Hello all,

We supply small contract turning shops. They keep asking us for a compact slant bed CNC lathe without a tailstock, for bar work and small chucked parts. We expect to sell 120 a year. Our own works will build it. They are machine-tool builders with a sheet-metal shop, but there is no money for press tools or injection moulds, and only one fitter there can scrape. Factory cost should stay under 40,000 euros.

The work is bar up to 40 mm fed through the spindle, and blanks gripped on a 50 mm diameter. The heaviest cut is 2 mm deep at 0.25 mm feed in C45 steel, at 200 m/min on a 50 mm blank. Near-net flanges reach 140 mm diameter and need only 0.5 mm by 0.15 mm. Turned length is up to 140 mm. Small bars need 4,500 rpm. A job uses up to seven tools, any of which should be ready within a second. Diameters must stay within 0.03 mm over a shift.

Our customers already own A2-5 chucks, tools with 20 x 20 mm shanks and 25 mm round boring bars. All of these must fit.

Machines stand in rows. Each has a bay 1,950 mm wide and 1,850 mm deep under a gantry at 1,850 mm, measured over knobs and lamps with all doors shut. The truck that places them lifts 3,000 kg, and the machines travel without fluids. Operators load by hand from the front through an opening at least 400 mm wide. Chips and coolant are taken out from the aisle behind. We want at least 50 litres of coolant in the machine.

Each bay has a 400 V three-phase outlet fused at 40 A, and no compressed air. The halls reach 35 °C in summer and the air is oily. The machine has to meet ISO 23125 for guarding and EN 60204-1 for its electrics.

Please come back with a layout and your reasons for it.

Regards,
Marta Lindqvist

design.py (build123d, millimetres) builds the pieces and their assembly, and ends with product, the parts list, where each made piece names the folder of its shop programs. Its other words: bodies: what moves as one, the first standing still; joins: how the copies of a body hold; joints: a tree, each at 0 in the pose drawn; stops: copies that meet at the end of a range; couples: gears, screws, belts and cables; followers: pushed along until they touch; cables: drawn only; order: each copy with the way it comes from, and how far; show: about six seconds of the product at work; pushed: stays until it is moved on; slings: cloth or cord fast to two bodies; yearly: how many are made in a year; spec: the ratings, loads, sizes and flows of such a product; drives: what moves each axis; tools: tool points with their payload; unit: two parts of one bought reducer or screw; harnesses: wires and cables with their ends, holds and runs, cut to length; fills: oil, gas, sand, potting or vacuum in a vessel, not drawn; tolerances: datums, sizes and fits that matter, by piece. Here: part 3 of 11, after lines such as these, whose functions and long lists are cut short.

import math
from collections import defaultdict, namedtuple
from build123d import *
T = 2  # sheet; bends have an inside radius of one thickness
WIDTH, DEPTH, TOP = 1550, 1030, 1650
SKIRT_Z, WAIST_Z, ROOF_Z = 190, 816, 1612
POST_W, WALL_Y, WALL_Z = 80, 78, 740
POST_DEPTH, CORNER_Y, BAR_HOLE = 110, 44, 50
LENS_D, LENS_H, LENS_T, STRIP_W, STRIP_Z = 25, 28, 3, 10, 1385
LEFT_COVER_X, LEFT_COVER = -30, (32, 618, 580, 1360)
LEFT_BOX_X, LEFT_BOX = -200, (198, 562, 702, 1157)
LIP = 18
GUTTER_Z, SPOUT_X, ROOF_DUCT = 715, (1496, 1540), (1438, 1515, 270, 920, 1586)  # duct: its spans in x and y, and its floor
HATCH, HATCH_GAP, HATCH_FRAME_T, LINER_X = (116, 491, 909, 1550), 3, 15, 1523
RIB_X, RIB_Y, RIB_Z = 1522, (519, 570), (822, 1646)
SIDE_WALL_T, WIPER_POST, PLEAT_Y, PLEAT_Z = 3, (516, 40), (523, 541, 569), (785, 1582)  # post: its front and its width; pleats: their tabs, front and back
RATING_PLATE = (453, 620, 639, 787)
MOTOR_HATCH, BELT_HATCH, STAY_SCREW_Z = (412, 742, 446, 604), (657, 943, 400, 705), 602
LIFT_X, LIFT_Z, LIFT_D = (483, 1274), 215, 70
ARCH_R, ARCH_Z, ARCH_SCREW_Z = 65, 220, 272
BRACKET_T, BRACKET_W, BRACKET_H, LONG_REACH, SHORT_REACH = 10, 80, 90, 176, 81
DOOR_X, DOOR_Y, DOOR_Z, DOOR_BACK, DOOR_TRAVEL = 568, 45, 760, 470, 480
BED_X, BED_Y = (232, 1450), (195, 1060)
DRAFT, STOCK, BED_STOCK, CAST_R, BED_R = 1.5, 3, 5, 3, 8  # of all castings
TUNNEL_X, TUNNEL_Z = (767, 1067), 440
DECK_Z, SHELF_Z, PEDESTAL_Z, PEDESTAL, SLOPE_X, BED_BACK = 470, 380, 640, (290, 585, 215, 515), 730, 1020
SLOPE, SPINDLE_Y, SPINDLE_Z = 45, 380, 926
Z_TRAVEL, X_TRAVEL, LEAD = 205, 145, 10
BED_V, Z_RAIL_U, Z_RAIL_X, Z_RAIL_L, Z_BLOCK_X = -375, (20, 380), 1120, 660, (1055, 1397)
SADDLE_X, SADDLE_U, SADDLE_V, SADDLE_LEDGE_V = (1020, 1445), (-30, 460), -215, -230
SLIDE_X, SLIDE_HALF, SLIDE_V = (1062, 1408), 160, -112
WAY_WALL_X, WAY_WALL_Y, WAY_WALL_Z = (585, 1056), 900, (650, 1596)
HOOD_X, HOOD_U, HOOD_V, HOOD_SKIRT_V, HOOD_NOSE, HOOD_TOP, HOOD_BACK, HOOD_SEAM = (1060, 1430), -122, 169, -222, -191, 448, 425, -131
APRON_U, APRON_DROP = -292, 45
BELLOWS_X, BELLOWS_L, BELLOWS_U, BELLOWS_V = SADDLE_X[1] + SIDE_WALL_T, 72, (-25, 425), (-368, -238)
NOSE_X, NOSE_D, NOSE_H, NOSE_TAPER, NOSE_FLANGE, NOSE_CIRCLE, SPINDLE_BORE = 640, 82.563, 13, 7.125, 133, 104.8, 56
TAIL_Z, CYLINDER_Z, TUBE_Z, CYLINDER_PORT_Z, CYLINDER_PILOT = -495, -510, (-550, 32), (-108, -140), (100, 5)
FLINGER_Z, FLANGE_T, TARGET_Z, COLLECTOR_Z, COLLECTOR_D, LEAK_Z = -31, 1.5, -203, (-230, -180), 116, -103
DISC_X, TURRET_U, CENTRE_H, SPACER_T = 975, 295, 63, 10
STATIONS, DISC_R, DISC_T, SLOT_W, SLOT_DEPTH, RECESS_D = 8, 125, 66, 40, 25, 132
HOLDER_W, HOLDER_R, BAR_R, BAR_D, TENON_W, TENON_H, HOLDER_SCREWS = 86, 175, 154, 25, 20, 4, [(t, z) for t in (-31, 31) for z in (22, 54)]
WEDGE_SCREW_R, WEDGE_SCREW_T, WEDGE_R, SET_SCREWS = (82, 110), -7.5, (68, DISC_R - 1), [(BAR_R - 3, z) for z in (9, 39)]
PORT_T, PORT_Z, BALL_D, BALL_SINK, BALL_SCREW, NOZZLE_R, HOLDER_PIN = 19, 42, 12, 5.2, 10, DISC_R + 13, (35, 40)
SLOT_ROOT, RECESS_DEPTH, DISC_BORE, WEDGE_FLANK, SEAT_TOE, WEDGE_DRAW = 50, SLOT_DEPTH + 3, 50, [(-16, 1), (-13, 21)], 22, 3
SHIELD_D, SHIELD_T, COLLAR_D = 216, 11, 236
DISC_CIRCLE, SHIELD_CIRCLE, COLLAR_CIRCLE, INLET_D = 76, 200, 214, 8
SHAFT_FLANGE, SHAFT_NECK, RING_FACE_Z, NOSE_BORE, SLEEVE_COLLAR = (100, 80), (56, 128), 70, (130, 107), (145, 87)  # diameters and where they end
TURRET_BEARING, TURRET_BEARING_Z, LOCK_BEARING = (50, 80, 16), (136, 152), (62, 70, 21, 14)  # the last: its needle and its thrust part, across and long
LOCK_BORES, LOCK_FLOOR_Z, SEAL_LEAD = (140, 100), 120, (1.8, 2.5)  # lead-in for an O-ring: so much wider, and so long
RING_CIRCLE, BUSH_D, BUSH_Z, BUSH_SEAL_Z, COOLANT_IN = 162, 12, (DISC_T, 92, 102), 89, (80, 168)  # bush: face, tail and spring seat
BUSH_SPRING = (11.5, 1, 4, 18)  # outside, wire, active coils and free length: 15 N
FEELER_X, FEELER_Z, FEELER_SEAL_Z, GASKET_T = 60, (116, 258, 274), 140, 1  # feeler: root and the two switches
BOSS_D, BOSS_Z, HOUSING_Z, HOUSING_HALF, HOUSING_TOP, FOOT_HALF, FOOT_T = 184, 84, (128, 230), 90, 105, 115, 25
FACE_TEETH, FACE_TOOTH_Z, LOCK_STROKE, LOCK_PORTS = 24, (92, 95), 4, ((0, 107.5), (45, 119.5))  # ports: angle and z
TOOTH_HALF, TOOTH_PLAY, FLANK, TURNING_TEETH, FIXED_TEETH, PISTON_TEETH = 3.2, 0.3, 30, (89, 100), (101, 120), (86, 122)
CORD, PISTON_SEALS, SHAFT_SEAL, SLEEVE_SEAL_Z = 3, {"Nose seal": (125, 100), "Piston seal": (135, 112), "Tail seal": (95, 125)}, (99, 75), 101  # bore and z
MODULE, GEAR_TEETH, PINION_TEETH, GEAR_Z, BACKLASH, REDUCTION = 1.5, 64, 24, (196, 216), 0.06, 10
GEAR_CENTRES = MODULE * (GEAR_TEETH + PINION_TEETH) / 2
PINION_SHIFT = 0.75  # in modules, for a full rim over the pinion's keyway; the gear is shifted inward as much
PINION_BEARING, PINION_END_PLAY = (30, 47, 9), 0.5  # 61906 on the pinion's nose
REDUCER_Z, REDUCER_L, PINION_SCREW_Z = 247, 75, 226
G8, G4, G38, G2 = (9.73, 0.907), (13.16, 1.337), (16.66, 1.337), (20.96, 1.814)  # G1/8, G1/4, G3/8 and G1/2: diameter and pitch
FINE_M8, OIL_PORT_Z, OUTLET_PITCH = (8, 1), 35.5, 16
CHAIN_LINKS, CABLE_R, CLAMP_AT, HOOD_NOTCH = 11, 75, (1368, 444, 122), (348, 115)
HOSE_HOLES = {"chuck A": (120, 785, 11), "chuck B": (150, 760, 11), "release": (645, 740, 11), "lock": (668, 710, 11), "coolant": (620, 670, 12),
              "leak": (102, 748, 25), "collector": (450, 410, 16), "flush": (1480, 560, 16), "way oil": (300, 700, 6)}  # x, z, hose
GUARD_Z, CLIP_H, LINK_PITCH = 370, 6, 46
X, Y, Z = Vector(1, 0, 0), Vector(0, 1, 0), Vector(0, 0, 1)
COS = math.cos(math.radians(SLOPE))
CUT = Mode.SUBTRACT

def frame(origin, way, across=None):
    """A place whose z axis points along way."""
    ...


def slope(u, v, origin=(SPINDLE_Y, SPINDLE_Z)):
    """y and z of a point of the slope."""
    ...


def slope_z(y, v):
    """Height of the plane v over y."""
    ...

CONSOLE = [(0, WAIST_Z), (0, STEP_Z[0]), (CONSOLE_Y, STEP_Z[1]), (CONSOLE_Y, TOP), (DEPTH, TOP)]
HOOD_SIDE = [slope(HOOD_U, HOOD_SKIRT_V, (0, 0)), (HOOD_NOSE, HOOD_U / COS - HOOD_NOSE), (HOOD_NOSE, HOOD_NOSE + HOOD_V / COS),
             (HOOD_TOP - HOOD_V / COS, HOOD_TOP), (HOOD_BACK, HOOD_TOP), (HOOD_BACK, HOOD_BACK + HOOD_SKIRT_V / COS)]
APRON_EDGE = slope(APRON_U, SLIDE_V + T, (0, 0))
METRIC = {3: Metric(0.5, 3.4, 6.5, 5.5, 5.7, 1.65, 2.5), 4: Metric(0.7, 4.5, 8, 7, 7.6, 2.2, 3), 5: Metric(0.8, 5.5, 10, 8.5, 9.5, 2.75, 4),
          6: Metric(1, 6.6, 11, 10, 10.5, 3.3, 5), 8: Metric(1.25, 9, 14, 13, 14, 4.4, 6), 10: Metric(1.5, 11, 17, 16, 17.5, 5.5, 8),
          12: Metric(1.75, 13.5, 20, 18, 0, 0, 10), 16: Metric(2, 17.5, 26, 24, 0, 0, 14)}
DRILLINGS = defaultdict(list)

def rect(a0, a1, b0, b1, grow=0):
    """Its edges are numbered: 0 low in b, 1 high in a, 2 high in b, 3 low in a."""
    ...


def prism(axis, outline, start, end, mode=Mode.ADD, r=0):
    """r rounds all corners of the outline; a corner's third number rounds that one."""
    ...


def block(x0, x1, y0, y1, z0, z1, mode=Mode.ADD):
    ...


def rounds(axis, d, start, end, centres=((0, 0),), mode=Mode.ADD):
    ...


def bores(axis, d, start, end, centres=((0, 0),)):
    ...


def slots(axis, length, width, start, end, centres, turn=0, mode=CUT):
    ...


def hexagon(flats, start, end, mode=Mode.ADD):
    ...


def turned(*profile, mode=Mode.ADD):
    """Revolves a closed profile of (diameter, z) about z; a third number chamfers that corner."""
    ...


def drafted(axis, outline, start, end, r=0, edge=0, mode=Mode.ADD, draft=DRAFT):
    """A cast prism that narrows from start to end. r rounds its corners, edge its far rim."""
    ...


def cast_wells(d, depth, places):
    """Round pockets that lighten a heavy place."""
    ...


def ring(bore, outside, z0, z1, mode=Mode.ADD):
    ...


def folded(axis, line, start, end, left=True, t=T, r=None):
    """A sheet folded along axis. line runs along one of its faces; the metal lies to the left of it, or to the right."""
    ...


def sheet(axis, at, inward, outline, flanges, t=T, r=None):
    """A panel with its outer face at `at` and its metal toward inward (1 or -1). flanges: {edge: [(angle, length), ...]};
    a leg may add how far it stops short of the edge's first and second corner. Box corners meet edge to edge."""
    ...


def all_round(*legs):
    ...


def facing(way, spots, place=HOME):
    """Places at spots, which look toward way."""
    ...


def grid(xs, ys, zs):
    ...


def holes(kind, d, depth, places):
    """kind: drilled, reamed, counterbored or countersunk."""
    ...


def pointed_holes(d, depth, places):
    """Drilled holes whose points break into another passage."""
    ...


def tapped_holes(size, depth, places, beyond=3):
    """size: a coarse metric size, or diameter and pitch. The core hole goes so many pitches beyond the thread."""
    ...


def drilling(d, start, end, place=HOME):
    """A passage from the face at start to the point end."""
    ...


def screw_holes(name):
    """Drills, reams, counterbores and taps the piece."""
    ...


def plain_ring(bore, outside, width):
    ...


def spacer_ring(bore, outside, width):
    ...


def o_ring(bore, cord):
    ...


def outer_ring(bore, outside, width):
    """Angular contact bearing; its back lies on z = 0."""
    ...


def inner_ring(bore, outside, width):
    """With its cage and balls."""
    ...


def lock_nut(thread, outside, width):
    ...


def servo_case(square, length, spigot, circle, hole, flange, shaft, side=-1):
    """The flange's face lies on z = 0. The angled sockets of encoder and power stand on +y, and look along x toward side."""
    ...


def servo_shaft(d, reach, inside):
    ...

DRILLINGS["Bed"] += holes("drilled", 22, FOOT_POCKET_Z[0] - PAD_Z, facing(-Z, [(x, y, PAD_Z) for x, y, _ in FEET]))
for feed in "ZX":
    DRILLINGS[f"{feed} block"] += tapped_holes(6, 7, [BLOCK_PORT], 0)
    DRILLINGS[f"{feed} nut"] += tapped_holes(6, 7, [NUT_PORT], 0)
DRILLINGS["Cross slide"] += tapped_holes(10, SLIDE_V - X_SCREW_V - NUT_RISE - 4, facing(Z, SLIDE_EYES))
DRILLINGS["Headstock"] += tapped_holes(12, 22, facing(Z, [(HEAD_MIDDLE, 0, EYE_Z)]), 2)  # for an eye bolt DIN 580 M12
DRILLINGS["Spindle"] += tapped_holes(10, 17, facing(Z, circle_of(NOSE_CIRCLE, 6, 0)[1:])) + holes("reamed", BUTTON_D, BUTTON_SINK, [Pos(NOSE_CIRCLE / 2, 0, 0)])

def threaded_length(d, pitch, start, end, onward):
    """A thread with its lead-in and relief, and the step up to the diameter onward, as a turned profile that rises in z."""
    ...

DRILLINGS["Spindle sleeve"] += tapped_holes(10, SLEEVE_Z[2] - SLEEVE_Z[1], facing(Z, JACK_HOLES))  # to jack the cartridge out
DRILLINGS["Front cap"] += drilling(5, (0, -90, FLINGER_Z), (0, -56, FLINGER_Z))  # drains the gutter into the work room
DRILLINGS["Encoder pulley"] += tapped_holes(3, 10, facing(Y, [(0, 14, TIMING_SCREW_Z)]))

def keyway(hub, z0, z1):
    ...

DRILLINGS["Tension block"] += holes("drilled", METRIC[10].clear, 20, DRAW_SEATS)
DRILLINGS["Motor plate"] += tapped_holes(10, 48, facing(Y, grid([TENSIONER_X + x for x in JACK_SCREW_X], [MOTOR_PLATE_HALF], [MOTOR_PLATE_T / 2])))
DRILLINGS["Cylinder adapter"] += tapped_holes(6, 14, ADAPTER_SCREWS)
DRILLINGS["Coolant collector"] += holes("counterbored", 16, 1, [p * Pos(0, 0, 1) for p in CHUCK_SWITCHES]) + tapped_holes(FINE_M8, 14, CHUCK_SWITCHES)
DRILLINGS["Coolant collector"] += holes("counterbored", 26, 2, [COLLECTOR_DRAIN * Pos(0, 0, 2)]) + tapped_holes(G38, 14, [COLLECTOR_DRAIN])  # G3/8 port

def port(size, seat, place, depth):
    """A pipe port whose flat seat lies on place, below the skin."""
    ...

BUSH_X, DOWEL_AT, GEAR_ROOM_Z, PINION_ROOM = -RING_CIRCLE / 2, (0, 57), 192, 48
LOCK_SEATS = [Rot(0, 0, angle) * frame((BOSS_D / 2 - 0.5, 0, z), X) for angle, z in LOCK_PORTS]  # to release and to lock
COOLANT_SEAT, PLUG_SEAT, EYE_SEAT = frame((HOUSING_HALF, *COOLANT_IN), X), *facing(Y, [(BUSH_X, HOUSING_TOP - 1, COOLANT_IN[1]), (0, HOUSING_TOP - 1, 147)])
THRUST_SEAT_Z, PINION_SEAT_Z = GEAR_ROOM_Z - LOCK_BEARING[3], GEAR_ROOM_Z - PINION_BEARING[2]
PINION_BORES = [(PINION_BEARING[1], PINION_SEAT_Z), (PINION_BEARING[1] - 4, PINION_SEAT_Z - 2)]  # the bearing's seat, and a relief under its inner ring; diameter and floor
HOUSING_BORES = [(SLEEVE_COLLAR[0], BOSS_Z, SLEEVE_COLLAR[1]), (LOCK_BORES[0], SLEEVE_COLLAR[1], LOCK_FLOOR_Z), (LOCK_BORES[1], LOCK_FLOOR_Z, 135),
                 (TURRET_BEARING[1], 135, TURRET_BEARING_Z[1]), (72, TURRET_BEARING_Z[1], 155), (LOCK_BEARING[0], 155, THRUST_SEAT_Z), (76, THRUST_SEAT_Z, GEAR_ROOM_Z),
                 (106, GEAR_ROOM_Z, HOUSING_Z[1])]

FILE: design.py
SEAL_MOUTHS = [(LOCK_BORES[0], 0, SLEEVE_COLLAR[1]), (LOCK_BORES[1], 0, LOCK_FLOOR_Z), (10, FEELER_X, LOCK_FLOOR_Z), (BUSH_D, BUSH_X, BOSS_Z)]  # bore, x and z
DRILLINGS["Turret housing"] += [
    *(hole for seat in LOCK_SEATS for hole in port(G8, 15, seat, 10) + pointed_holes(4, (BOSS_D - LOCK_BORES[0]) / 2 + 2, [seat])),  # G1/8 port
    *port(G38, 26, COOLANT_SEAT, 13), *pointed_holes(14, HOUSING_HALF - 3 - BUSH_X, [COOLANT_SEAT]),  # G3/8 port; the coolant goes across, down and forward
    *port(G4, 24, PLUG_SEAT, 16), *holes("drilled", 11.8, HOUSING_TOP + 5, [PLUG_SEAT]), *drilling(8, (BUSH_X, 0, BOSS_Z), (BUSH_X, 0, COOLANT_IN[1])),
    *holes("counterbored", BUSH_D, BUSH_Z[2] - BOSS_Z, facing(-Z, [(BUSH_X, 0, BOSS_Z)])),
    *holes("reamed", 10, 35, facing(-Z, [(FEELER_X, 0, LOCK_FLOOR_Z)])), *drilling(10.5, (FEELER_X, 0, HOUSING_Z[1]), (FEELER_X, 0, 155)),
    *port(10, 30, EYE_SEAT, 18)]  # for an eye bolt


def turret_housing_outside():
    """It parts behind the boss. The sole, the foot, both ends and the boss have stock."""
    parting, rear, sole, foot = HOUSING_Z[0] - STOCK, HOUSING_Z[1] + STOCK, -CENTRE_H - 2 * STOCK, FOOT_T - CENTRE_H + 2 * STOCK
    half = [(FOOT_HALF + STOCK, sole), (FOOT_HALF + STOCK, foot), (HOUSING_HALF + STOCK, foot), (HOUSING_HALF + STOCK, HOUSING_TOP + STOCK)]
    with BuildPart() as housing:
        drafted("Z", half + [(-x, y) for x, y in half[::-1]], parting, rear, r=6)
        turned((0, BOSS_Z - STOCK), (BOSS_D + 2 * STOCK, BOSS_Z - STOCK), (BOSS_D + 3 * STOCK, parting), (0, parting))
        cast_wells(32, rear - COOLANT_IN[1] - 13, facing(Z, grid((-52, 52), [57], [rear])))
    return housing.part


def make_turret_housing():
    (z0, z1), wide = HOUSING_Z, FOOT_HALF + 2 * STOCK
    outside = turret_housing_outside()
    with BuildPart() as housing:
        add(outside)
        block(-wide, wide, -wide, wide, BOSS_Z, z1, Mode.INTERSECT)
        ring(BOSS_D, 3 * wide, BOSS_Z, z0, CUT)
        block(-wide, wide, -wide, -CENTRE_H, z0 - STOCK, z1, CUT)
        for side in (-1, 1):
            block(side * (HOUSING_HALF + STOCK), side * wide, FOOT_T - CENTRE_H, 0, z0, z1, CUT)
        for d, start, end in HOUSING_BORES:
            bores("Z", d, start, end)
        for d, x, z in SEAL_MOUTHS:
            with Locations((x, 0, z + SEAL_LEAD[1] / 2)):
                Cone((d + SEAL_LEAD[0]) / 2, d / 2, SEAL_LEAD[1], mode=CUT)
        bores("Z", PINION_ROOM, GEAR_ROOM_Z, z1, [(0, GEAR_CENTRES)])
        for d, floor in PINION_BORES:
            bores("Z", d, floor, GEAR_ROOM_Z, [(0, GEAR_CENTRES)])
        screw_holes("Turret housing")
    return housing.part


def make_coolant_bush():
    face, tail, seat = BUSH_Z
    with BuildPart() as bush:  # a spring and the coolant press it on the disc's back, over the working station's port; its stem guides the spring and lets it lift 0.3
        turned((6, face), (BUSH_D - 0.06, face, 0.5), (BUSH_D - 0.06, tail), (9.2, tail), (9.2, seat - 0.3), (6, seat - 0.3))
        ring(9.5, BUSH_D, BUSH_SEAL_Z - 1, BUSH_SEAL_Z + 1, CUT)
    return bush.part


def make_bush_seal():
    return o_ring(9.5, 1.5)


def make_bush_spring():
    return plain_ring(BUSH_SPRING[0] - 2 * BUSH_SPRING[1], BUSH_SPRING[0], BUSH_Z[2] - BUSH_Z[1])


def screw_plug(size, length, collar, key):
    """DIN 908."""
    with BuildPart() as plug:
        turned((0, -length), (size[0], -length, 0.5), (size[0], 0), (collar, 0), (collar, 3, 0.5), (0, 3))
        hexagon(key, 3 - key, 3, CUT)
    return plug.part


def make_coolant_plug():
    return screw_plug(G4, 12, 18, 6)


FEELER_D, FEELER_NECK_Z, FEELER_THREAD, FEELER_FLATS = 9.94, 247, (6, 1, FEELER_Z[0] - 8, FEELER_Z[0] - 2), (7, 4)


def make_feeler_rod():
    (root, locked, free), (flats, length) = FEELER_Z, FEELER_FLATS
    end = free - LOCK_STROKE + 1
    with BuildPart() as rod:  # screwed into the lock piston; its head stands before one switch or the other
        turned((0, root - 8), *threaded_length(*FEELER_THREAD, FEELER_D), (FEELER_D, FEELER_NECK_Z), (6, FEELER_NECK_Z), (6, locked - 1), (FEELER_D, locked - 1),
               (FEELER_D, end, 0.5), (0, end))
        ring(7.5, 10, FEELER_SEAL_Z - 1, FEELER_SEAL_Z + 1, CUT)
        for side in (-1, 1):
            block(-5, 5, side * flats / 2, side * 5, end - length, end, CUT)
    return rod.part


def make_feeler_seal():
    return o_ring(7.5, 1.5)


SWITCH_BLOCK_X = (FEELER_X + 10, FEELER_X + 26)
LOCK_SWITCHES = facing(X, grid([SWITCH_BLOCK_X[1]], [0], FEELER_Z[1:]))
DRILLINGS["Switch block"] += tapped_holes(FINE_M8, 16, LOCK_SWITCHES)


def make_switch_block():
    with BuildPart() as holder:
        block(*SWITCH_BLOCK_X, -20, 20, REDUCER_Z, REDUCER_Z + 36)
        screw_holes("Switch block")
    return holder.part


def make_turret_spacer():
    with BuildPart() as spacer:  # ground to centre height
        block(-FOOT_HALF, FOOT_HALF, -CENTRE_H - SPACER_T, -CENTRE_H, HOUSING_Z[0] + 2, HOUSING_Z[1])
        screw_holes("Turret spacer")
    return spacer.part


COVER, COVER_Z, OIL_PLUGS = (-HOUSING_HALF, HOUSING_HALF, 1 - CENTRE_H, HOUSING_TOP), HOUSING_Z[1] + GASKET_T, facing(Z, grid((-32, 32), [-32], [REDUCER_Z]))
BREATHER_PORT = Pos(40, 24, REDUCER_Z)
DRILLINGS["Turret cover"] += tapped_holes(G8, 16, [*OIL_PLUGS, BREATHER_PORT]) + drilling(10.5, (FEELER_X, 0, REDUCER_Z), (FEELER_X, 0, COVER_Z))  # G1/8 ports: drain, level, and fill
COVER_RECESS, PINION_HOLE, REDUCER_SPIGOT, COVER_SCREWS = (76, 3), 42, (60, 4.5), grid((-75, 75), (-42, 32, 90), [REDUCER_Z])


def make_turret_cover():
    with BuildPart() as cover:
        prism("Z", rect(*COVER), COVER_Z, REDUCER_Z, r=6)
        bores("Z", COVER_RECESS[0], COVER_Z, COVER_Z + COVER_RECESS[1])
        bores("Z", PINION_HOLE, COVER_Z, REDUCER_Z, [(0, GEAR_CENTRES)])
        bores("Z", REDUCER_SPIGOT[0], REDUCER_Z - REDUCER_SPIGOT[1], REDUCER_Z, [(0, GEAR_CENTRES)])  # planetary 80 mount
        screw_holes("Turret cover")
    return cover.part


def make_cover_gasket():
    face = COVER_Z + 0.2
    with BuildPart() as gasket:  # the cover squeezes it by 0.2
        prism("Z", rect(*COVER), HOUSING_Z[1], face, r=6)
        for d, at in ((HOUSING_BORES[-1][0], (0, 0)), (PINION_ROOM, (0, GEAR_CENTRES)), (10.5, (FEELER_X, 0))):
            bores("Z", d, HOUSING_Z[1], face, [at])
        screw_holes("Cover gasket")
    return gasket.part


def make_oil_plug():
    return screw_plug(G8, 8, 14, 5)


def make_breather():
    with BuildPart() as plug:  # its sintered cap passes the air that the lock piston draws into the gear room and drives out again
        turned((0, -8), (G8[0], -8, 0.5), (G8[0], 0), (0, 0))
        hexagon(13, 0, 5)
        turned((0, 5), (11, 5), (11, 13, 1), (0, 13))
        bores("Z", 5, -8, 10)
    return plug.part


SHAFT_THREAD, GEAR_KEY, GEAR_KEY_X, GEAR_KEY_Z, GEAR_HUB, PINION_HUB = (50, 1.5, 231, 218), (14, 9, 20), 19.5, 204, (50.02, 14, 28.8), (20.02, 6, 12.8)
GEAR_KEYSEAT_L = GEAR_KEY[2] + GEAR_KEY[0]  # its round ends lie beyond the square-ended key
CENTRE_HOLE = (6, 5.2)


def make_turret_shaft():
    (d, pitch, tip, end), (neck, shoulder), seat = SHAFT_THREAD, SHAFT_NECK, TURRET_BEARING[0] + 0.012
    with BuildPart() as shaft:
        turned((0, 46), (DISC_BORE - 0.02, 46, 1), (DISC_BORE - 0.02, DISC_T), (SHAFT_FLANGE[0], DISC_T, 0.5), (*SHAFT_FLANGE, 1), (neck - 0.05, SHAFT_FLANGE[1]),
               (neck - 0.05, shoulder), (seat, shoulder), (seat, end - 2 * pitch), (d, end), (d, tip, 1), (CENTRE_HOLE[0], tip), (0, tip - CENTRE_HOLE[1]))
        ring(d - 1.6 * pitch, d + 1, end - 2 * pitch, end, CUT)
        for journal, z in ((DISC_BORE, DISC_T - 3), (neck, SHAFT_FLANGE[1]), (TURRET_BEARING[0], shoulder)):  # the grinding wheel's run-outs
            ring(journal - 1, journal + 1, z, z + 3, CUT)
        slots("X", GEAR_KEYSEAT_L, GEAR_KEY[0], GEAR_KEY_X, d, [(0, GEAR_KEY_Z)], 90)  # keyed shaft 50
        screw_holes("Turret shaft")
    return shaft.part


def face_teeth(bore, outside, over=0):
    """The coupling's teeth between two diameters, with flanks of 30 degrees; over deepens them into a cutter."""
    root, tip = FACE_TOOTH_Z[0], FACE_TOOTH_Z[1] + over
    crest = TOOTH_HALF - (tip - root) * math.tan(math.radians(FLANK))
    with BuildPart() as tooth:
        prism("X", [(-TOOTH_HALF, root), (TOOTH_HALF, root), (crest, tip), (-crest, tip)], bore / 2 - 1, outside / 2 + 1)
        ring(bore, outside, root, tip, Mode.INTERSECT)
    return [tooth.part.rotate(Axis.Z, 360 * k / FACE_TEETH) for k in range(FACE_TEETH)]


def make_turning_ring():
    teeth = face_teeth(*TURNING_TEETH)
    with BuildPart() as coupling:
        turned((SHAFT_NECK[0], SHAFT_FLANGE[1], 1), SHAFT_FLANGE, (SHAFT_FLANGE[0], FACE_TOOTH_Z[0]), (SHAFT_NECK[0], FACE_TOOTH_Z[0]))
        add(teeth)
        screw_holes("Turning ring")
    return coupling.part


DRILLINGS["Fixed ring"] += drilling(BUSH_D + 0.5, (BUSH_X, 0, RING_FACE_Z), (BUSH_X, 0, BOSS_Z))


def make_fixed_ring():
    teeth, spigot = face_teeth(*FIXED_TEETH), NOSE_BORE[0] - 0.03
    with BuildPart() as coupling:  # its teeth stand free, so that the wheel runs out through each gap
        turned((FIXED_TEETH[0], RING_FACE_Z, 0.5), (BOSS_D, RING_FACE_Z, 1), (BOSS_D, BOSS_Z), (spigot, BOSS_Z), (spigot, FACE_TOOTH_Z[0], 1), (FIXED_TEETH[0], FACE_TOOTH_Z[0]))
        add(teeth)
        ring(100, SHAFT_SEAL[0] + 2 * CORD, SHAFT_SEAL[1] - 2, SHAFT_SEAL[1] + 2, CUT)
        ring(NOSE_BORE[0] - 1, NOSE_BORE[0] + 1, BOSS_Z, BOSS_Z + 3, CUT)  # the grinding wheel's run-out
        screw_holes("Fixed ring")
    return coupling.part

def make_release_sleeve():
    (bore, end), (collar, seat), outside = NOSE_BORE, SLEEVE_COLLAR, LOCK_BORES[0] - 0.04
    with BuildPart() as sleeve:  # closes the release chamber round the piston's nose; the fixed ring clamps its collar
        turned((bore, BOSS_Z, 0.5), (collar - 0.3, BOSS_Z), (collar - 0.3, seat), (outside, seat), (outside, end, 1.5), (bore + 1.2, end), (bore, end - 1.7))
        ring(PISTON_SEALS["Piston seal"][0], collar, SLEEVE_SEAL_Z - 2, SLEEVE_SEAL_Z + 2, CUT)
    return sleeve.part


DRILLINGS["Lock piston"] += tapped_holes(6, 10, facing(Z, [(FEELER_X, 0, FEELER_Z[0])])) + holes("drilled", 8.3, 11, facing(Z, [(*DOWEL_AT, FEELER_Z[0])]))


def make_lock_piston():
    gaps, crest, (inner, outer) = face_teeth(80, 132, TOOTH_PLAY), FACE_TOOTH_Z[0] + TOOTH_PLAY, PISTON_TEETH
    with BuildPart() as piston:  # the sliding ring: its teeth take both of the others
        turned((57, 96), (inner, 96), (inner, crest), (outer, crest), (outer, 96), (129.94, 96, 0.5), (129.94, 108), (139.94, 108), (139.94, 116, 0.5), (99.94, 116),
               (99.94, 130, 1), (57, 130))
        add(gaps, mode=CUT)
        for root, z in PISTON_SEALS.values():
            ring(root, root + 2 * CORD, z - 2, z + 2, CUT)
        screw_holes("Lock piston")
    return piston.part


def make_nose_seal():
    return o_ring(PISTON_SEALS["Nose seal"][0], CORD)


def make_piston_seal():
    return o_ring(PISTON_SEALS["Piston seal"][0], CORD)


def make_tail_seal():
    return o_ring(PISTON_SEALS["Tail seal"][0], CORD)


def make_shaft_seal():
    return o_ring(SHAFT_SEAL[0], CORD)


def make_bearing_spacer():
    """Ground at assembly until the turning ring's teeth stand 0.015 proud of the fixed ring's: each then takes half of the piston's force."""
    return spacer_ring(TURRET_BEARING[0] + 0.1, SHAFT_NECK[0], TURRET_BEARING_Z[0] - SHAFT_NECK[1])


def make_lock_bearing():
    seat, flange, length, _ = LOCK_BEARING
    with BuildPart() as race:  # with its needles, which run on the hardened shaft; the flange's back lies on z = 0
        turned((TURRET_BEARING[0] + 0.05, -length), (seat, -length, 0.6), (seat, 0), (flange, 0), (flange, 4), (TURRET_BEARING[0] + 0.05, 4))
    return race.part


def make_lock_bearing_washer():
    _, flange, _, width = LOCK_BEARING
    with BuildPart() as washer:  # with the thrust rollers in their cage
        ring(TURRET_BEARING[0] + 0.02, flange, width - 4, width)
        ring(TURRET_BEARING[0] + 3, flange - 3, 4.02, width - 4)
    return washer.part


def gear_outline(teeth, turn, shift):
    """Involute teeth of 20 degrees, shifted outward by so many modules, the first one at the angle turn."""
    pitch, pressure = MODULE * teeth / 2, math.radians(20)
    base, root, tip = pitch * math.cos(pressure), pitch + (shift - 1.25) * MODULE, pitch + (shift + 1) * MODULE
    thickness = MODULE * (math.pi / 2 + 2 * shift * math.tan(pressure)) - BACKLASH

    def flank(r, middle, side):
        roll = math.acos(min(base / r, 1))
        a = middle + side * (thickness / (2 * pitch) + math.tan(pressure) - pressure - math.tan(roll) + roll)
        return Vector(r * math.cos(a), r * math.sin(a))

    radii, edges = [root + (tip - root) * k / 5 for k in range(6)], []
    for k in range(teeth):
        a, b = (math.radians(turn + 360 * i / teeth) for i in (k, k + 1))
        edges += [Edge.make_spline([flank(r, a, -1) for r in radii]), Edge.make_line(flank(tip, a, -1), flank(tip, a, 1)),
                  Edge.make_spline([flank(r, a, 1) for r in radii[::-1]]), Edge.make_line(flank(root, a, 1), flank(root, b, -1))]
    return Face(Wire(edges)).moved(Pos(0, 0, GEAR_Z[0]))


def make_turret_gear():
    with BuildPart() as gear:
        extrude(gear_outline(GEAR_TEETH, 90, -PINION_SHIFT), GEAR_Z[1] - GEAR_Z[0], dir=Z)
        rounds("Z", LOCK_BEARING[1], GEAR_ROOM_Z, GEAR_Z[0])
        bores("Z", GEAR_HUB[0], GEAR_ROOM_Z, GEAR_Z[1])
        keyway(GEAR_HUB, GEAR_ROOM_Z, GEAR_Z[1])  # keyed hub 50
    return gear.part


DRILLINGS["Turret pinion"] += tapped_holes(4, 8, facing(-X, [(-16, 0, PINION_SCREW_Z)]))


def make_turret_pinion():
    journal, shoulder = PINION_BEARING[0] - 0.01, GEAR_ROOM_Z + PINION_END_PLAY
    with BuildPart() as pinion:  # its nose slides into a bearing in the housing, which takes the tooth force off the reducer's shaft
        extrude(gear_outline(PINION_TEETH, 180 / PINION_TEETH - 90, PINION_SHIFT), GEAR_Z[1] - GEAR_Z[0], dir=Z)
        turned((0, PINION_SEAT_Z), (journal, PINION_SEAT_Z, 1), (journal, shoulder), (34, shoulder), (34, GEAR_Z[0]), (32, GEAR_Z[0]), (32, 240), (0, 240))
        ring(journal - 0.5, journal + 1, shoulder - 2, shoulder, CUT)  # the grinding wheel's run-out
        bores("Z", PINION_HUB[0], PINION_SEAT_Z, 240)
        keyway(PINION_HUB, PINION_SEAT_Z, 240)  # keyed hub 20
        screw_holes("Turret pinion")
    return pinion.part


PINION_SEAL_D, PINION_BALL = 40.5, 4.8


def make_pinion_outer_ring():
    bore, outside, width = PINION_BEARING
    with BuildPart() as race:
        turned(*((d, z, 0.3) for d, z in rect(PINION_SEAL_D + 0.2, outside, 0, width)))
        with Locations((0, 0, width / 2)):
            Torus((bore + outside) / 4, 0.52 * PINION_BALL, mode=CUT)
    return race.part


def make_pinion_inner_ring():
    bore, outside, width = PINION_BEARING
    with BuildPart() as race:  # with its seals, and the row of balls between them
        turned(*((d, z, 0.3) for d, z in rect(bore, PINION_SEAL_D, 0, width)))
        with Locations((0, 0, width / 2)):
            Torus((bore + outside) / 4, PINION_BALL / 2)
    return race.part


def make_gear_key():
    width, height, length = GEAR_KEY
    with BuildPart() as key:  # DIN 6885 B
        block(0, height, -width / 2, width / 2, -length / 2, length / 2)
    return key.part


def make_turret_lock_nut():
    return lock_nut(50, 70, 14)


def make_turret_outer_ring():
    return outer_ring(*TURRET_BEARING)


def make_turret_inner_ring():
    return inner_ring(*TURRET_BEARING)


def make_reducer():
    with BuildPart() as case:  # the output face lies on z = 0
        turned((20.2, -3), (60, -3), (60, 0), (80, 0), (80, 55), (20.2, 55))
        prism("Z", rect(-40, 40, -40, 40), 55, REDUCER_L, r=5)
        bores("Z", 44.4, 30, REDUCER_L)
        bores("Y", 10, 0, 40, [(15, 61)])  # for the key of the hub's screw
        bores("Z", 70, REDUCER_L - 4, REDUCER_L)
        screw_holes("Reducer")
    return case.part


def make_reducer_output():
    with BuildPart() as shaft:
        rounds("Z", 20, -40, 30)
        slots("X", 28, 6, 6.5, 12.5, [(0, -23)], 90, Mode.ADD)
    return shaft.part


def make_reducer_input():
    with BuildPart() as hub:
        turned((0, 30.5), (44, 30.5), (44, 68), (19, 68), (19, 38), (0, 38))
        block(0, 23, -0.5, 0.5, 38, 68, CUT)
        screw_holes("Reducer input")
    return hub.part


def make_turret_motor():
    return servo_case(80, 112, 70, 90, 6.6, 8, 19)


def make_turret_motor_shaft():
    return servo_shaft(19, 35, 75)


BALL_SEAT = 2 * BALL_SINK


def nozzle_seat(place):
    """A countersunk screw beside the ball, toward x, clamps it before its head seats."""
    screw = [place * Pos(BALL_SCREW, 0, 0)]
    return holes("counterbored", BALL_D + 0.1, BALL_SEAT, [place]) + holes("countersunk", 14, 7, screw) + tapped_holes(6, 12, screw)


def station_holes(station):
    """A holder's threads and pin, and the coolant's way from the disc's back to both ports. Both slanted drills start on the flanks of the countersunk inlet."""
    inlet, ports = (RING_CIRCLE / 2, 0, DISC_T), [station * place for place in DISC_PORTS]
    return [*tapped_holes(8, 15, facing(X, [(DISC_R, t, z) for t, z in HOLDER_SCREWS], station)), *holes("reamed", 8, 8, facing(X, [(DISC_R, *HOLDER_PIN)], station)),
            *(hole for place in ports for hole in nozzle_seat(place)), *holes("drilled", 6, DISC_R - inlet[0] + 3, ports),
            *holes("drilled", 3, 2, facing(Z, [inlet], station)), *holes("countersunk", INLET_D, INLET_D / 2, facing(Z, [inlet], station)),
            *(hole for t in (-PORT_T, PORT_T) for hole in drilling(5, (inlet[0], -t / 8, DISC_T + 3), (inlet[0], t, PORT_Z), station))]


DISC_PORTS = [frame((DISC_R, t, PORT_Z), X, Z) for t in (-PORT_T, PORT_T)]
HOLDER_NOZZLES = [frame((NOZZLE_R, side * PORT_T, 0), -Z, Y * side) for side in (-1, 1)]
DRILLINGS["Tool disc"] += [hole for k in range(STATIONS) for hole in station_holes(Rot(0, 0, 360 * k / STATIONS))]
DRILLINGS["Tool disc"] += [hole for k in range(0, STATIONS, 2)  # for wedges at the stations that now carry holders
                           for hole in tapped_holes(6, 11, facing(-Z, grid(WEDGE_SCREW_R, [WEDGE_SCREW_T], [SLOT_DEPTH]), Rot(0, 0, 360 * k / STATIONS)))]
for holder in ("Boring holder", "Facing holder"):
    inlets = [place * Rot(180, 0, 0) for place in DISC_PORTS]
    DRILLINGS[holder] += [*holes("counterbored", BALL_D + 0.1, 4, inlets), *holes("drilled", 6, NOZZLE_R - DISC_R + 5, inlets), *holes("drilled", 6, PORT_Z - 1, HOLDER_NOZZLES),
                          *(hole for place in HOLDER_NOZZLES for hole in nozzle_seat(place)), *holes("reamed", 8, 10, facing(-X, [(DISC_R, *HOLDER_PIN)]))]
BAR_SCREWS = [frame((r, side * HOLDER_W / 2, z), Y * side) for side in (-1, 1) for r, z in SET_SCREWS]
DRILLINGS["Boring holder"] += tapped_holes(8, 36, BAR_SCREWS) + holes("reamed", BAR_D, DISC_T, facing(-Z, [(BAR_R, 0, 0)]))


def make_tool_disc():
    with BuildPart() as station:  # the tool's slot and the tenon's groove
        block(SLOT_ROOT, DISC_R, -SLOT_W / 2, SLOT_W / 2, 0, SLOT_DEPTH)
        block(DISC_R - TENON_H, DISC_R, -TENON_W / 2, TENON_W / 2, 0, DISC_T)
    with BuildPart() as disc:
        with BuildSketch():
            RegularPolygon(DISC_R, STATIONS, major_radius=False, rotation=180 / STATIONS)
        extrude(amount=DISC_T)
        turned((0, 0), (RECESS_D, 0), (RECESS_D, RECESS_DEPTH), (DISC_BORE, RECESS_DEPTH), (DISC_BORE, DISC_T - 1), (DISC_BORE + 2, DISC_T), (0, DISC_T), mode=CUT)
        with PolarLocations(0, STATIONS):
            add(station.part, mode=CUT)
        screw_holes("Tool disc")
    return disc.part


def make_disc_cap():
    with BuildPart() as cap:
        rounds("Z", RECESS_D - 2, SLOT_DEPTH - 2, SLOT_DEPTH + 3)
        screw_holes("Disc cap")
    return cap.part


def make_debris_shield():
    back = DISC_T + SHIELD_T
    with BuildPart() as shield:  # turns with the disc and laps over the fixed ring
        turned((BOSS_D + 1, DISC_T), (SHIELD_D, DISC_T), (SHIELD_D, back, 1), (BOSS_D + 1, back, 1))
        screw_holes("Debris shield")
    return shield.part


TENON_PLAY = 0.08  # in the disc's groove; the holder's dowel sets its height
TENON = (DISC_R - TENON_H + 0.5, DISC_R, (TENON_PLAY - TENON_W) / 2, (TENON_W - TENON_PLAY) / 2, SLOT_DEPTH + 1, DISC_T)
HOLDER_BEVEL = [(HOLDER_R - 18, HOLDER_W / 2), (HOLDER_R, 23)]


def make_boring_holder():
    half = [(DISC_R, HOLDER_W / 2), *HOLDER_BEVEL]
    with BuildPart() as holder:
        prism("Z", half + [(r, -t) for r, t in half[::-1]], 0, DISC_T)
        block(*TENON)
        screw_holes("Boring holder")
    return holder.part


def make_facing_holder():
    with BuildPart() as holder:
        block(DISC_R, HOLDER_R, -HOLDER_W / 2, HOLDER_W / 2, 0, DISC_T)
        block(*TENON)
        block(HOLDER_R - SLOT_DEPTH, HOLDER_R, -SLOT_W / 2, SLOT_W / 2, 0, DISC_T, CUT)
        screw_holes("Facing holder")
    return holder.part


def make_coolant_nozzle():
    with BuildPart() as ball:  # in its seat ring
        Sphere(BALL_D / 2)
        rounds("Z", BALL_D, -BALL_SINK, -1)
        bores("Z", 5, -BALL_D, BALL_D)
    return ball.part


def make_port_sleeve():
    with BuildPart() as sleeve:  # takes a ball's place under a holder, which squeezes it by 2 and so seals the joint
        ring(6, BALL_D, -BALL_SEAT - 1, 5)
    return sleeve.part


def make_wedge_seat():
    with BuildPart() as seat:
        prism("X", [(-SLOT_W / 2, 1), *WEDGE_FLANK, (WEDGE_FLANK[1][0], SEAT_TOE), (-1, SEAT_TOE), (-1, SLOT_DEPTH), (-SLOT_W / 2, SLOT_DEPTH)], *WEDGE_R)
        screw_holes("Wedge seat")
    return seat.part


def make_clamp_wedge():
    with BuildPart() as wedge:  # its draw takes up a shank that is 0.45 under size
        prism("X", [*WEDGE_FLANK, *((0, z) for _, z in WEDGE_FLANK[::-1])], *WEDGE_R)
        split(bisect_by=Plane.XY.offset(SEAT_TOE - WEDGE_DRAW), keep=Keep.BOTTOM)
        screw_holes("Clamp wedge")
    return wedge.part


def make_turning_tool():
    with BuildPart() as tool:  # shank 20 x 20 with an 80 degree insert
        prism("Y", [(70, SLOT_DEPTH), (150, SLOT_DEPTH), (160, 0), (140, 2), (134, 5), (70, 5)], 0, 20)
        prism("Z", [(160, 0), (161, 0), (161, 20), (156, 20)], 0, SLOT_DEPTH, CUT)
    return tool.part


# =====================================================================================================================
# Way covers
# =====================================================================================================================
def make_way_wall():
    edge = slope(SADDLE_U[0] - 6, SADDLE_LEDGE_V + T)
    with BuildPart() as wall:
        folded("X", [(edge[0], WAY_WALL_Z[0]), edge, (WAY_WALL_Y, slope_z(WAY_WALL_Y, SADDLE_LEDGE_V + T)), (WAY_WALL_Y, WAY_WALL_Z[1]),
                     (WAY_WALL_Y + 25, WAY_WALL_Z[1])], *WAY_WALL_X, left=False)
        screw_holes("Way wall")
    return wall.part


def make_wall_guide():
    y, z = WAY_WALL_Y + 29, WAY_WALL_Z[1] - T - 0.5
    with BuildPart() as guide:  # takes the way wall's top flange, and closes the gap over it
        folded("X", [(y + 35, ROOF_Z - T), (y, ROOF_Z - T), (y, z), (WAY_WALL_Y + 6, z)], WAY_WALL_X[0] - Z_TRAVEL, WAY_WALL_X[1])
        screw_holes("Wall guide")
    return guide.part


def wiper_strip(name):
    """It lies on y = 0 and wipes the plane x = 0."""
    with BuildPart() as wiper:
        prism("Z", [(-36, 0), (-5, 0), (-0.1, -12), (-2, -12), (-10, -6), (-14, -6), (-14, -3), (-36, -3)], 0, 445)
        screw_holes(name)
    return wiper.part


def make_hood_wiper():
    return wiper_strip("Hood wiper")


def make_partition_wiper():
    return wiper_strip("Partition wiper")


def make_hood_left():
    with BuildPart() as side:
        sheet("X", HOOD_X[0], 1, HOOD_SIDE, {3: [(90, 25, 10, 0)]})
        bores("X", BOSS_D + 3, HOOD_X[0], HOOD_X[0] + T)
        screw_holes("Hood left")
    return side.part


def make_hood_seal():
    with BuildPart() as seal:  # grips the turret's boss
        ring(BOSS_D - 0.4, COLLAR_D, 0, T)
        screw_holes("Hood seal")
    return seal.part


def make_hood_collar():
    with BuildPart() as collar:
        ring(BOSS_D + 8, COLLAR_D, T, 2 * T)
        screw_holes("Hood collar")
    return collar.part


def make_hood_right():
    y, z = HOOD_NOTCH
    with BuildPart() as side:
        sheet("X", HOOD_X[1], -1, HOOD_SIDE, {3: [(90, 25, 10, 0)]})
        prism("X", [(y, 0), (y + 100, 0), (y + 100, z + 100), (y, z)], HOOD_X[1] - T, HOOD_X[1], CUT, r=5)  # for the drag chain, all through the X travel
        screw_holes("Hood right")
    return side.part


def make_hood_nose():
    lap = HOOD_SEAM + 22
    with BuildPart() as nose:
        folded("X", [slope(HOOD_U, SLIDE_V + 2 * T, (0, 0)), *HOOD_SIDE[1:3], (lap, lap + HOOD_V / COS)], HOOD_X[0] + T, HOOD_X[1] - T, left=False)
        screw_holes("Hood nose")
    return nose.part


def make_hood_lid():
    with BuildPart() as lid:
        folded("X", [(HOOD_SEAM, HOOD_SEAM + HOOD_V / COS), *HOOD_SIDE[3:5]], *HOOD_X)
        screw_holes("Hood lid")
    return lid.part


def make_apron():
    with BuildPart() as apron:
        folded("X", [(APRON_EDGE[0], APRON_EDGE[1] - APRON_DROP), APRON_EDGE, slope(HOOD_U + T, SLIDE_V + T, (0, 0)), slope(HOOD_U + T, SLIDE_V + 28, (0, 0))], *SLIDE_X, left=False)
        screw_holes("Apron")
    return apron.part


def make_apron_cheek():
    outline = [APRON_EDGE, (APRON_EDGE[0], APRON_EDGE[1] - APRON_DROP), *(slope(u, v, (0, 0)) for u, v in (
        (APRON_U - APRON_DROP * COS, HOOD_SKIRT_V), (HOOD_U - 0.5, HOOD_SKIRT_V), (HOOD_U - 0.5, SLIDE_V + T)))]
    with BuildPart() as cheek:
        prism("X", outline, 0, T)
        screw_holes("Apron cheek")
    return cheek.part


def make_way_bellows():
    (u0, u1), (v0, v1), folds, depth = BELLOWS_U, BELLOWS_V, 8, 22
    with BuildPart() as bellows:  # its leaves are joined at their inner and outer edges by turns
        block(0, BELLOWS_L, u0, u1, v0, v1)
        block(0, BELLOWS_L, u0 + depth, u1 - depth, v0, v1 - depth, CUT)
        for k in range(folds + 1):
            x = 2 + k * (BELLOWS_L - 12) / folds
            prism("X", [(u0, v0), (u0 + depth - 1, v0), (u0 + depth - 1, v1 - depth + 1), (u1 - depth + 1, v1 - depth + 1), (u1 - depth + 1, v0), (u1, v0), (u1, v1), (u0, v1)],
                  x + 2.5 * (k > 0), x + 8 - 2.5 * (k < folds), CUT)
            if k < folds:
                block(x + 6.3, x + 9.2, u0 + 1, u1 - 1, v0, v1 - 1, CUT)
        screw_holes("Way bellows")
    return bellows.part


def make_bellows_plate():
    x = BELLOWS_X + BELLOWS_L
    with BuildPart() as plate:
        folded("Y", [(BED_X[1], BED_V - 115), (BED_X[1], BED_V - 65), (x, BED_V - 65), (x, BELLOWS_V[1])], BELLOWS_U[0] + 10, BELLOWS_U[1], left=False)
        screw_holes("Bellows plate")
    return plate.part


def make_side_wall():
    (front, post), top, foot = WIPER_POST, PLEAT_Z[1], BELLOWS_V[1] - 70
    outline = [(front, slope_z(front, foot)), (WAY_WALL_Y, slope_z(WAY_WALL_Y, foot)), (WAY_WALL_Y, top), (front, top)]
    with BuildPart() as wall:  # travels with the saddle beside the hood; its front flange is the post
        sheet("X", SADDLE_X[1], 1, outline, {1: [(-90, SADDLE_X[1] - HOOD_X[1] - 1, 120, 0)], 3: [(90, post, 0, PLEAT_Z[0] - outline[0][1])]}, SIDE_WALL_T)
        screw_holes("Side wall")
    return wall.part


def make_side_bellows():
    (tab, front, back), x0, x1, folds = PLEAT_Y, BELLOWS_X, RIB_X, 10
    line = [(x0 + T + (x1 - x0 - 2 * T) * k / (2 * folds), (back - 3, front + 3)[k % 2]) for k in range(2 * folds + 1)]
    with BuildPart() as bellows:
        prism("Z", [(x, y - 3) for x, y in line] + [(x, y + 3) for x, y in line[::-1]], *PLEAT_Z)
        for x in (x0, x1 - T):
            block(x, x + T, tab, back, *PLEAT_Z)
        screw_holes("Side bellows")
    return bellows.part


# =====================================================================================================================
# Enclosure
# =====================================================================================================================
def panel_bracket(name, reach):
    with BuildPart() as bracket:
        folded("Y", [(0, BRACKET_H), (0, 0), (reach + 12, 0)], -BRACKET_W / 2, BRACKET_W / 2, t=BRACKET_T, r=15)
        screw_holes(name)
    return bracket.part


def make_long_bracket():
    return panel_bracket("Long bracket", LONG_REACH)


def make_short_bracket():
    return panel_bracket("Short bracket", SHORT_REACH)


STAY_SCREWS = [(SPINDLE_Y + dy, STAY_SCREW_Z) for dy in (-10, 10)]


def make_left_frame():
    with BuildPart() as post:
        sheet("X", 0, 1, rect(0, DEPTH, SKIRT_Z, TOP), {**all_round((90, POST_W)), 2: [(90, POST_W), (90, 62, 0, POST_DEPTH + 1)]})
        prism("X", rect(*LEFT_COVER, -40), 0, T, CUT, r=20)
        prism("X", rect(*BELT_HATCH), 0, T, CUT, r=10)
        slots("Z", 36, 10, TOP - T, TOP, [(POST_W / 2, 15)])  # lets the light into the lens
        slots("X", 12, METRIC[5].clear, 0, T, STAY_SCREWS, 90)  # the stay is set to the cylinder's height
        screw_holes("Left frame")
    return post.part


BUFFER = frame((POST_W, DOOR_Y + 15, WAIST_Z - 12), X)
DRILLINGS["Post side"] += tapped_holes(5, 3, [BUFFER])


def make_post_side():
    with BuildPart() as side:
        block(POST_W - 3, POST_W, T, POST_DEPTH, SKIRT_Z + T, TOP - T)
        screw_holes("Post side")
    return side.part


def make_post_floor():
    with BuildPart() as plate:  # closes the post at the belt guard's level
        prism("Z", rect(T, POST_W - 3, T, POST_DEPTH), GUARD_Z, GUARD_Z + T, r=3)
    return plate.part


def make_status_lens():
    with BuildPart() as lens:
        block(0, POST_W, 0, LENS_D, 0, LENS_H)
        screw_holes("Status lens")
    return lens.part


def make_status_strip():
    with BuildPart() as strip:  # leads the light down the post's edge
        prism("Y", [(0, LENS_H), (POST_W, LENS_H), (POST_W, -8), (STRIP_W, -8), (STRIP_W, STRIP_Z - TOP), (0, STRIP_Z - TOP)], -LENS_T, 0)
    return strip.part


def make_status_light():
    with BuildPart() as light:
        block(6, POST_W - 6, 6, 24, -T - 8, -T)
        screw_holes("Status light")
    return light.part


def make_left_cover():
    with BuildPart() as cover:
        sheet("X", LEFT_COVER_X, 1, rect(*LEFT_COVER), all_round((90, -LEFT_COVER_X - T), (-90, LIP)))
        prism("X", rect(*LEFT_BOX, -20), LEFT_COVER_X, LEFT_COVER_X + T, CUT, r=20)
        screw_holes("Left cover")
    return cover.part


def make_cylinder_guard():
    with BuildPart() as guard:
        sheet("X", LEFT_BOX_X, 1, rect(*LEFT_BOX), all_round((90, LEFT_COVER_X - LEFT_BOX_X - T), (-90, LIP)))
        bores("X", BAR_HOLE, LEFT_BOX_X, LEFT_BOX_X + T, [(SPINDLE_Y, SPINDLE_Z)])  # for bar stock
        screw_holes("Cylinder guard")
    return guard.part


def make_bar_sleeve():
    return plain_ring(BAR_HOLE, BAR_HOLE + 2 * T, NOSE_X + CYLINDER_Z + COLLECTOR_Z[0] - LEFT_BOX_X - T - 3)  # leads to the coolant collector


def make_front_panel():
    with BuildPart() as panel:
        sheet("Y", 0, 1, rect(POST_W, WIDTH - T, SKIRT_Z, WAIST_Z), {0: [(90, 30)], 1: [(90, CORNER_Y), (90, 26, 0, WAIST_Z - GUTTER_Z + 5)], 2: [(90, 40), (90, 22)], 3: [(90, 36)]})
        slots("Y", 180, 90, 0, 31, [(x, LIFT_Z - 45) for x in LIFT_X], 90)  # for the lifting bars
        screw_holes("Front panel")
    return panel.part


def make_arch_cover():
    with BuildPart() as cover:
        rounds("Y", 2 * ARCH_R, -T, 0, [(0, ARCH_Z)])
        block(-ARCH_R, ARCH_R, -T, 0, ARCH_Z - ARCH_R, ARCH_Z, CUT)
        block(-ARCH_R, ARCH_R, -T, 0, SKIRT_Z, ARCH_Z)
        screw_holes("Arch cover")
    return cover.part


def make_right_panel():
    with BuildPart() as panel:
        sheet("X", WIDTH, -1, rect(0, DEPTH, SKIRT_Z, WAIST_Z), {0: [(90, 30, CORNER_Y + 2, 0)], 1: [(90, 40)], 2: [(90, 26, 0, CORNER_Y + 2)]})
        screw_holes("Right panel")
    return panel.part


def make_corner_angle():
    with BuildPart() as angle:
        folded("Z", [(WIDTH - 32, CORNER_Y), (WIDTH - T, CORNER_Y), (WIDTH - T, CORNER_Y + 30)], SKIRT_Z + 20, GUTTER_Z - 5)
        screw_holes("Corner angle")
    return angle.part


def make_sill_angle():
    with BuildPart() as angle:  # ties the door's sill to the right panel
        folded("Z", [(WIDTH - T, WALL_Y - 26), (WIDTH - T, WALL_Y), (WIDTH - 32, WALL_Y)], DOOR_Z - 4, DOOR_Z + 32)
        screw_holes("Sill angle")
    return angle.part


def make_rating_plate():
    with BuildPart() as plate:
        prism("X", rect(*RATING_PLATE), WIDTH, WIDTH + 1, r=3)
        screw_holes("Rating plate")
    return plate.part


def make_rear_panel():
    x0, x1, z = BED_X[0] - 4, BED_X[1] + 4, SHELF_Z + 4
    with BuildPart() as panel:
        prism("Y", [(20, SKIRT_Z), (x0, SKIRT_Z), (x0, z), (x1, z), (x1, SKIRT_Z), (WIDTH - 6, SKIRT_Z), (WIDTH - 6, WAIST_Z - 1), (20, WAIST_Z - 1)], DEPTH, DEPTH + T)
        block(*TUNNEL_X, DEPTH, DEPTH + T, z, TUNNEL_Z + 2, CUT)
        prism("Y", rect(*MOTOR_HATCH), DEPTH, DEPTH + T, CUT, r=15)
        slots("Y", 90, 6, DEPTH, DEPTH + T, [(x, 660 + 12 * k) for x in (400, 510) for k in range(12)])  # the main motor's air leaves here
        for x, z, d in HOSE_HOLES.values():
            bores("Y", grommet_size(d)[2], DEPTH, DEPTH + T, [(x, z)])
        screw_holes("Rear panel")
    return panel.part


def make_motor_cover():
    x0, x1, z0, _ = MOTOR_HATCH
    with BuildPart() as cover:  # comes off to tension the belt; the main motor draws its air through it
        prism("Y", rect(*MOTOR_HATCH, LIP), DEPTH + T, DEPTH + 2 * T, r=6)
        slots("Y", 90, 6, DEPTH + T, DEPTH + 2 * T, [((x0 + x1) / 2 + dx, z0 + 16 + 18 * k) for dx in (-105, 0, 105) for k in range(8)])
        screw_holes("Motor cover")
    return cover.part


def make_belt_cover():
    with BuildPart() as cover:  # the main motor goes in and out this way, and its plate's front screws are reached
        prism("X", rect(*BELT_HATCH, LIP), -T, 0, r=6)
        screw_holes("Belt cover")
    return cover.part


def make_belt_guard():
    x, post = BED_X[0] - T, POST_DEPTH + 4
    with BuildPart() as guard:  # closes the drive's room from below
        sheet("Z", GUARD_Z, 1, [(x, 4), (x, DEPTH - 4), (4, DEPTH - 4), (4, post), (POST_W + 4, post), (POST_W + 4, 4)], {0: [(-90, 30)]})
        screw_holes("Belt guard")
    return guard.part

def make_front_guard():
    (x0, x1), y = BED_X, BED_Y[0] - T
    with BuildPart() as guard:  # stiffens the front panel and closes the gap to the bed
        sheet("Z", GUARD_Z + T, -1, [(x0, T), (WIDTH - 36, T), (WIDTH - 36, WALL_Y), (x1, WALL_Y), (x1, y), (x0, y)], {0: [(90, 25)], 4: [(90, 25)]})
    return guard.part


def make_side_guard():
    x0, x1, z = BED_X[1] + 4, WIDTH - T, GUARD_Z + T
    with BuildPart() as guard:  # and so for the right panel
        folded("Y", [(x1, z - 25), (x1, z), (x0, z), (x0, z - 25)], WALL_Y + 4, DEPTH - 6)
    return guard.part


def make_door_gutter():
    x0, spout, x1, rim = POST_W + 2 * T, SPOUT_X[0], SPOUT_X[1] + 2 * T, WALL_Z - GUTTER_Z - 1
    outline = [(x0, T), (x1, T), (x1, WALL_Y + 14), (spout, WALL_Y + 14), (spout, WALL_Y), (x0, WALL_Y)]
    with BuildPart() as gutter:  # closes the door's slot, and leads what drips off the door into the chip trough
        sheet("Z", GUTTER_Z, 1, outline, {0: [(90, rim)], 1: [(90, rim, 0, 14)], 4: [(90, rim, T, 0)], 5: [(90, rim)]})
    return gutter.part


def make_right_wall():
    with BuildPart() as wall:
        sheet("X", WIDTH, -1, [*CONSOLE, (DEPTH, WAIST_Z)], {4: [(90, 40, 37, 0)], 5: [(90, 26, 0, 42)]})
        prism("X", rect(*HATCH, HATCH_GAP), WIDTH - T, WIDTH, CUT, r=2)
        screw_holes("Right wall")
    return wall.part
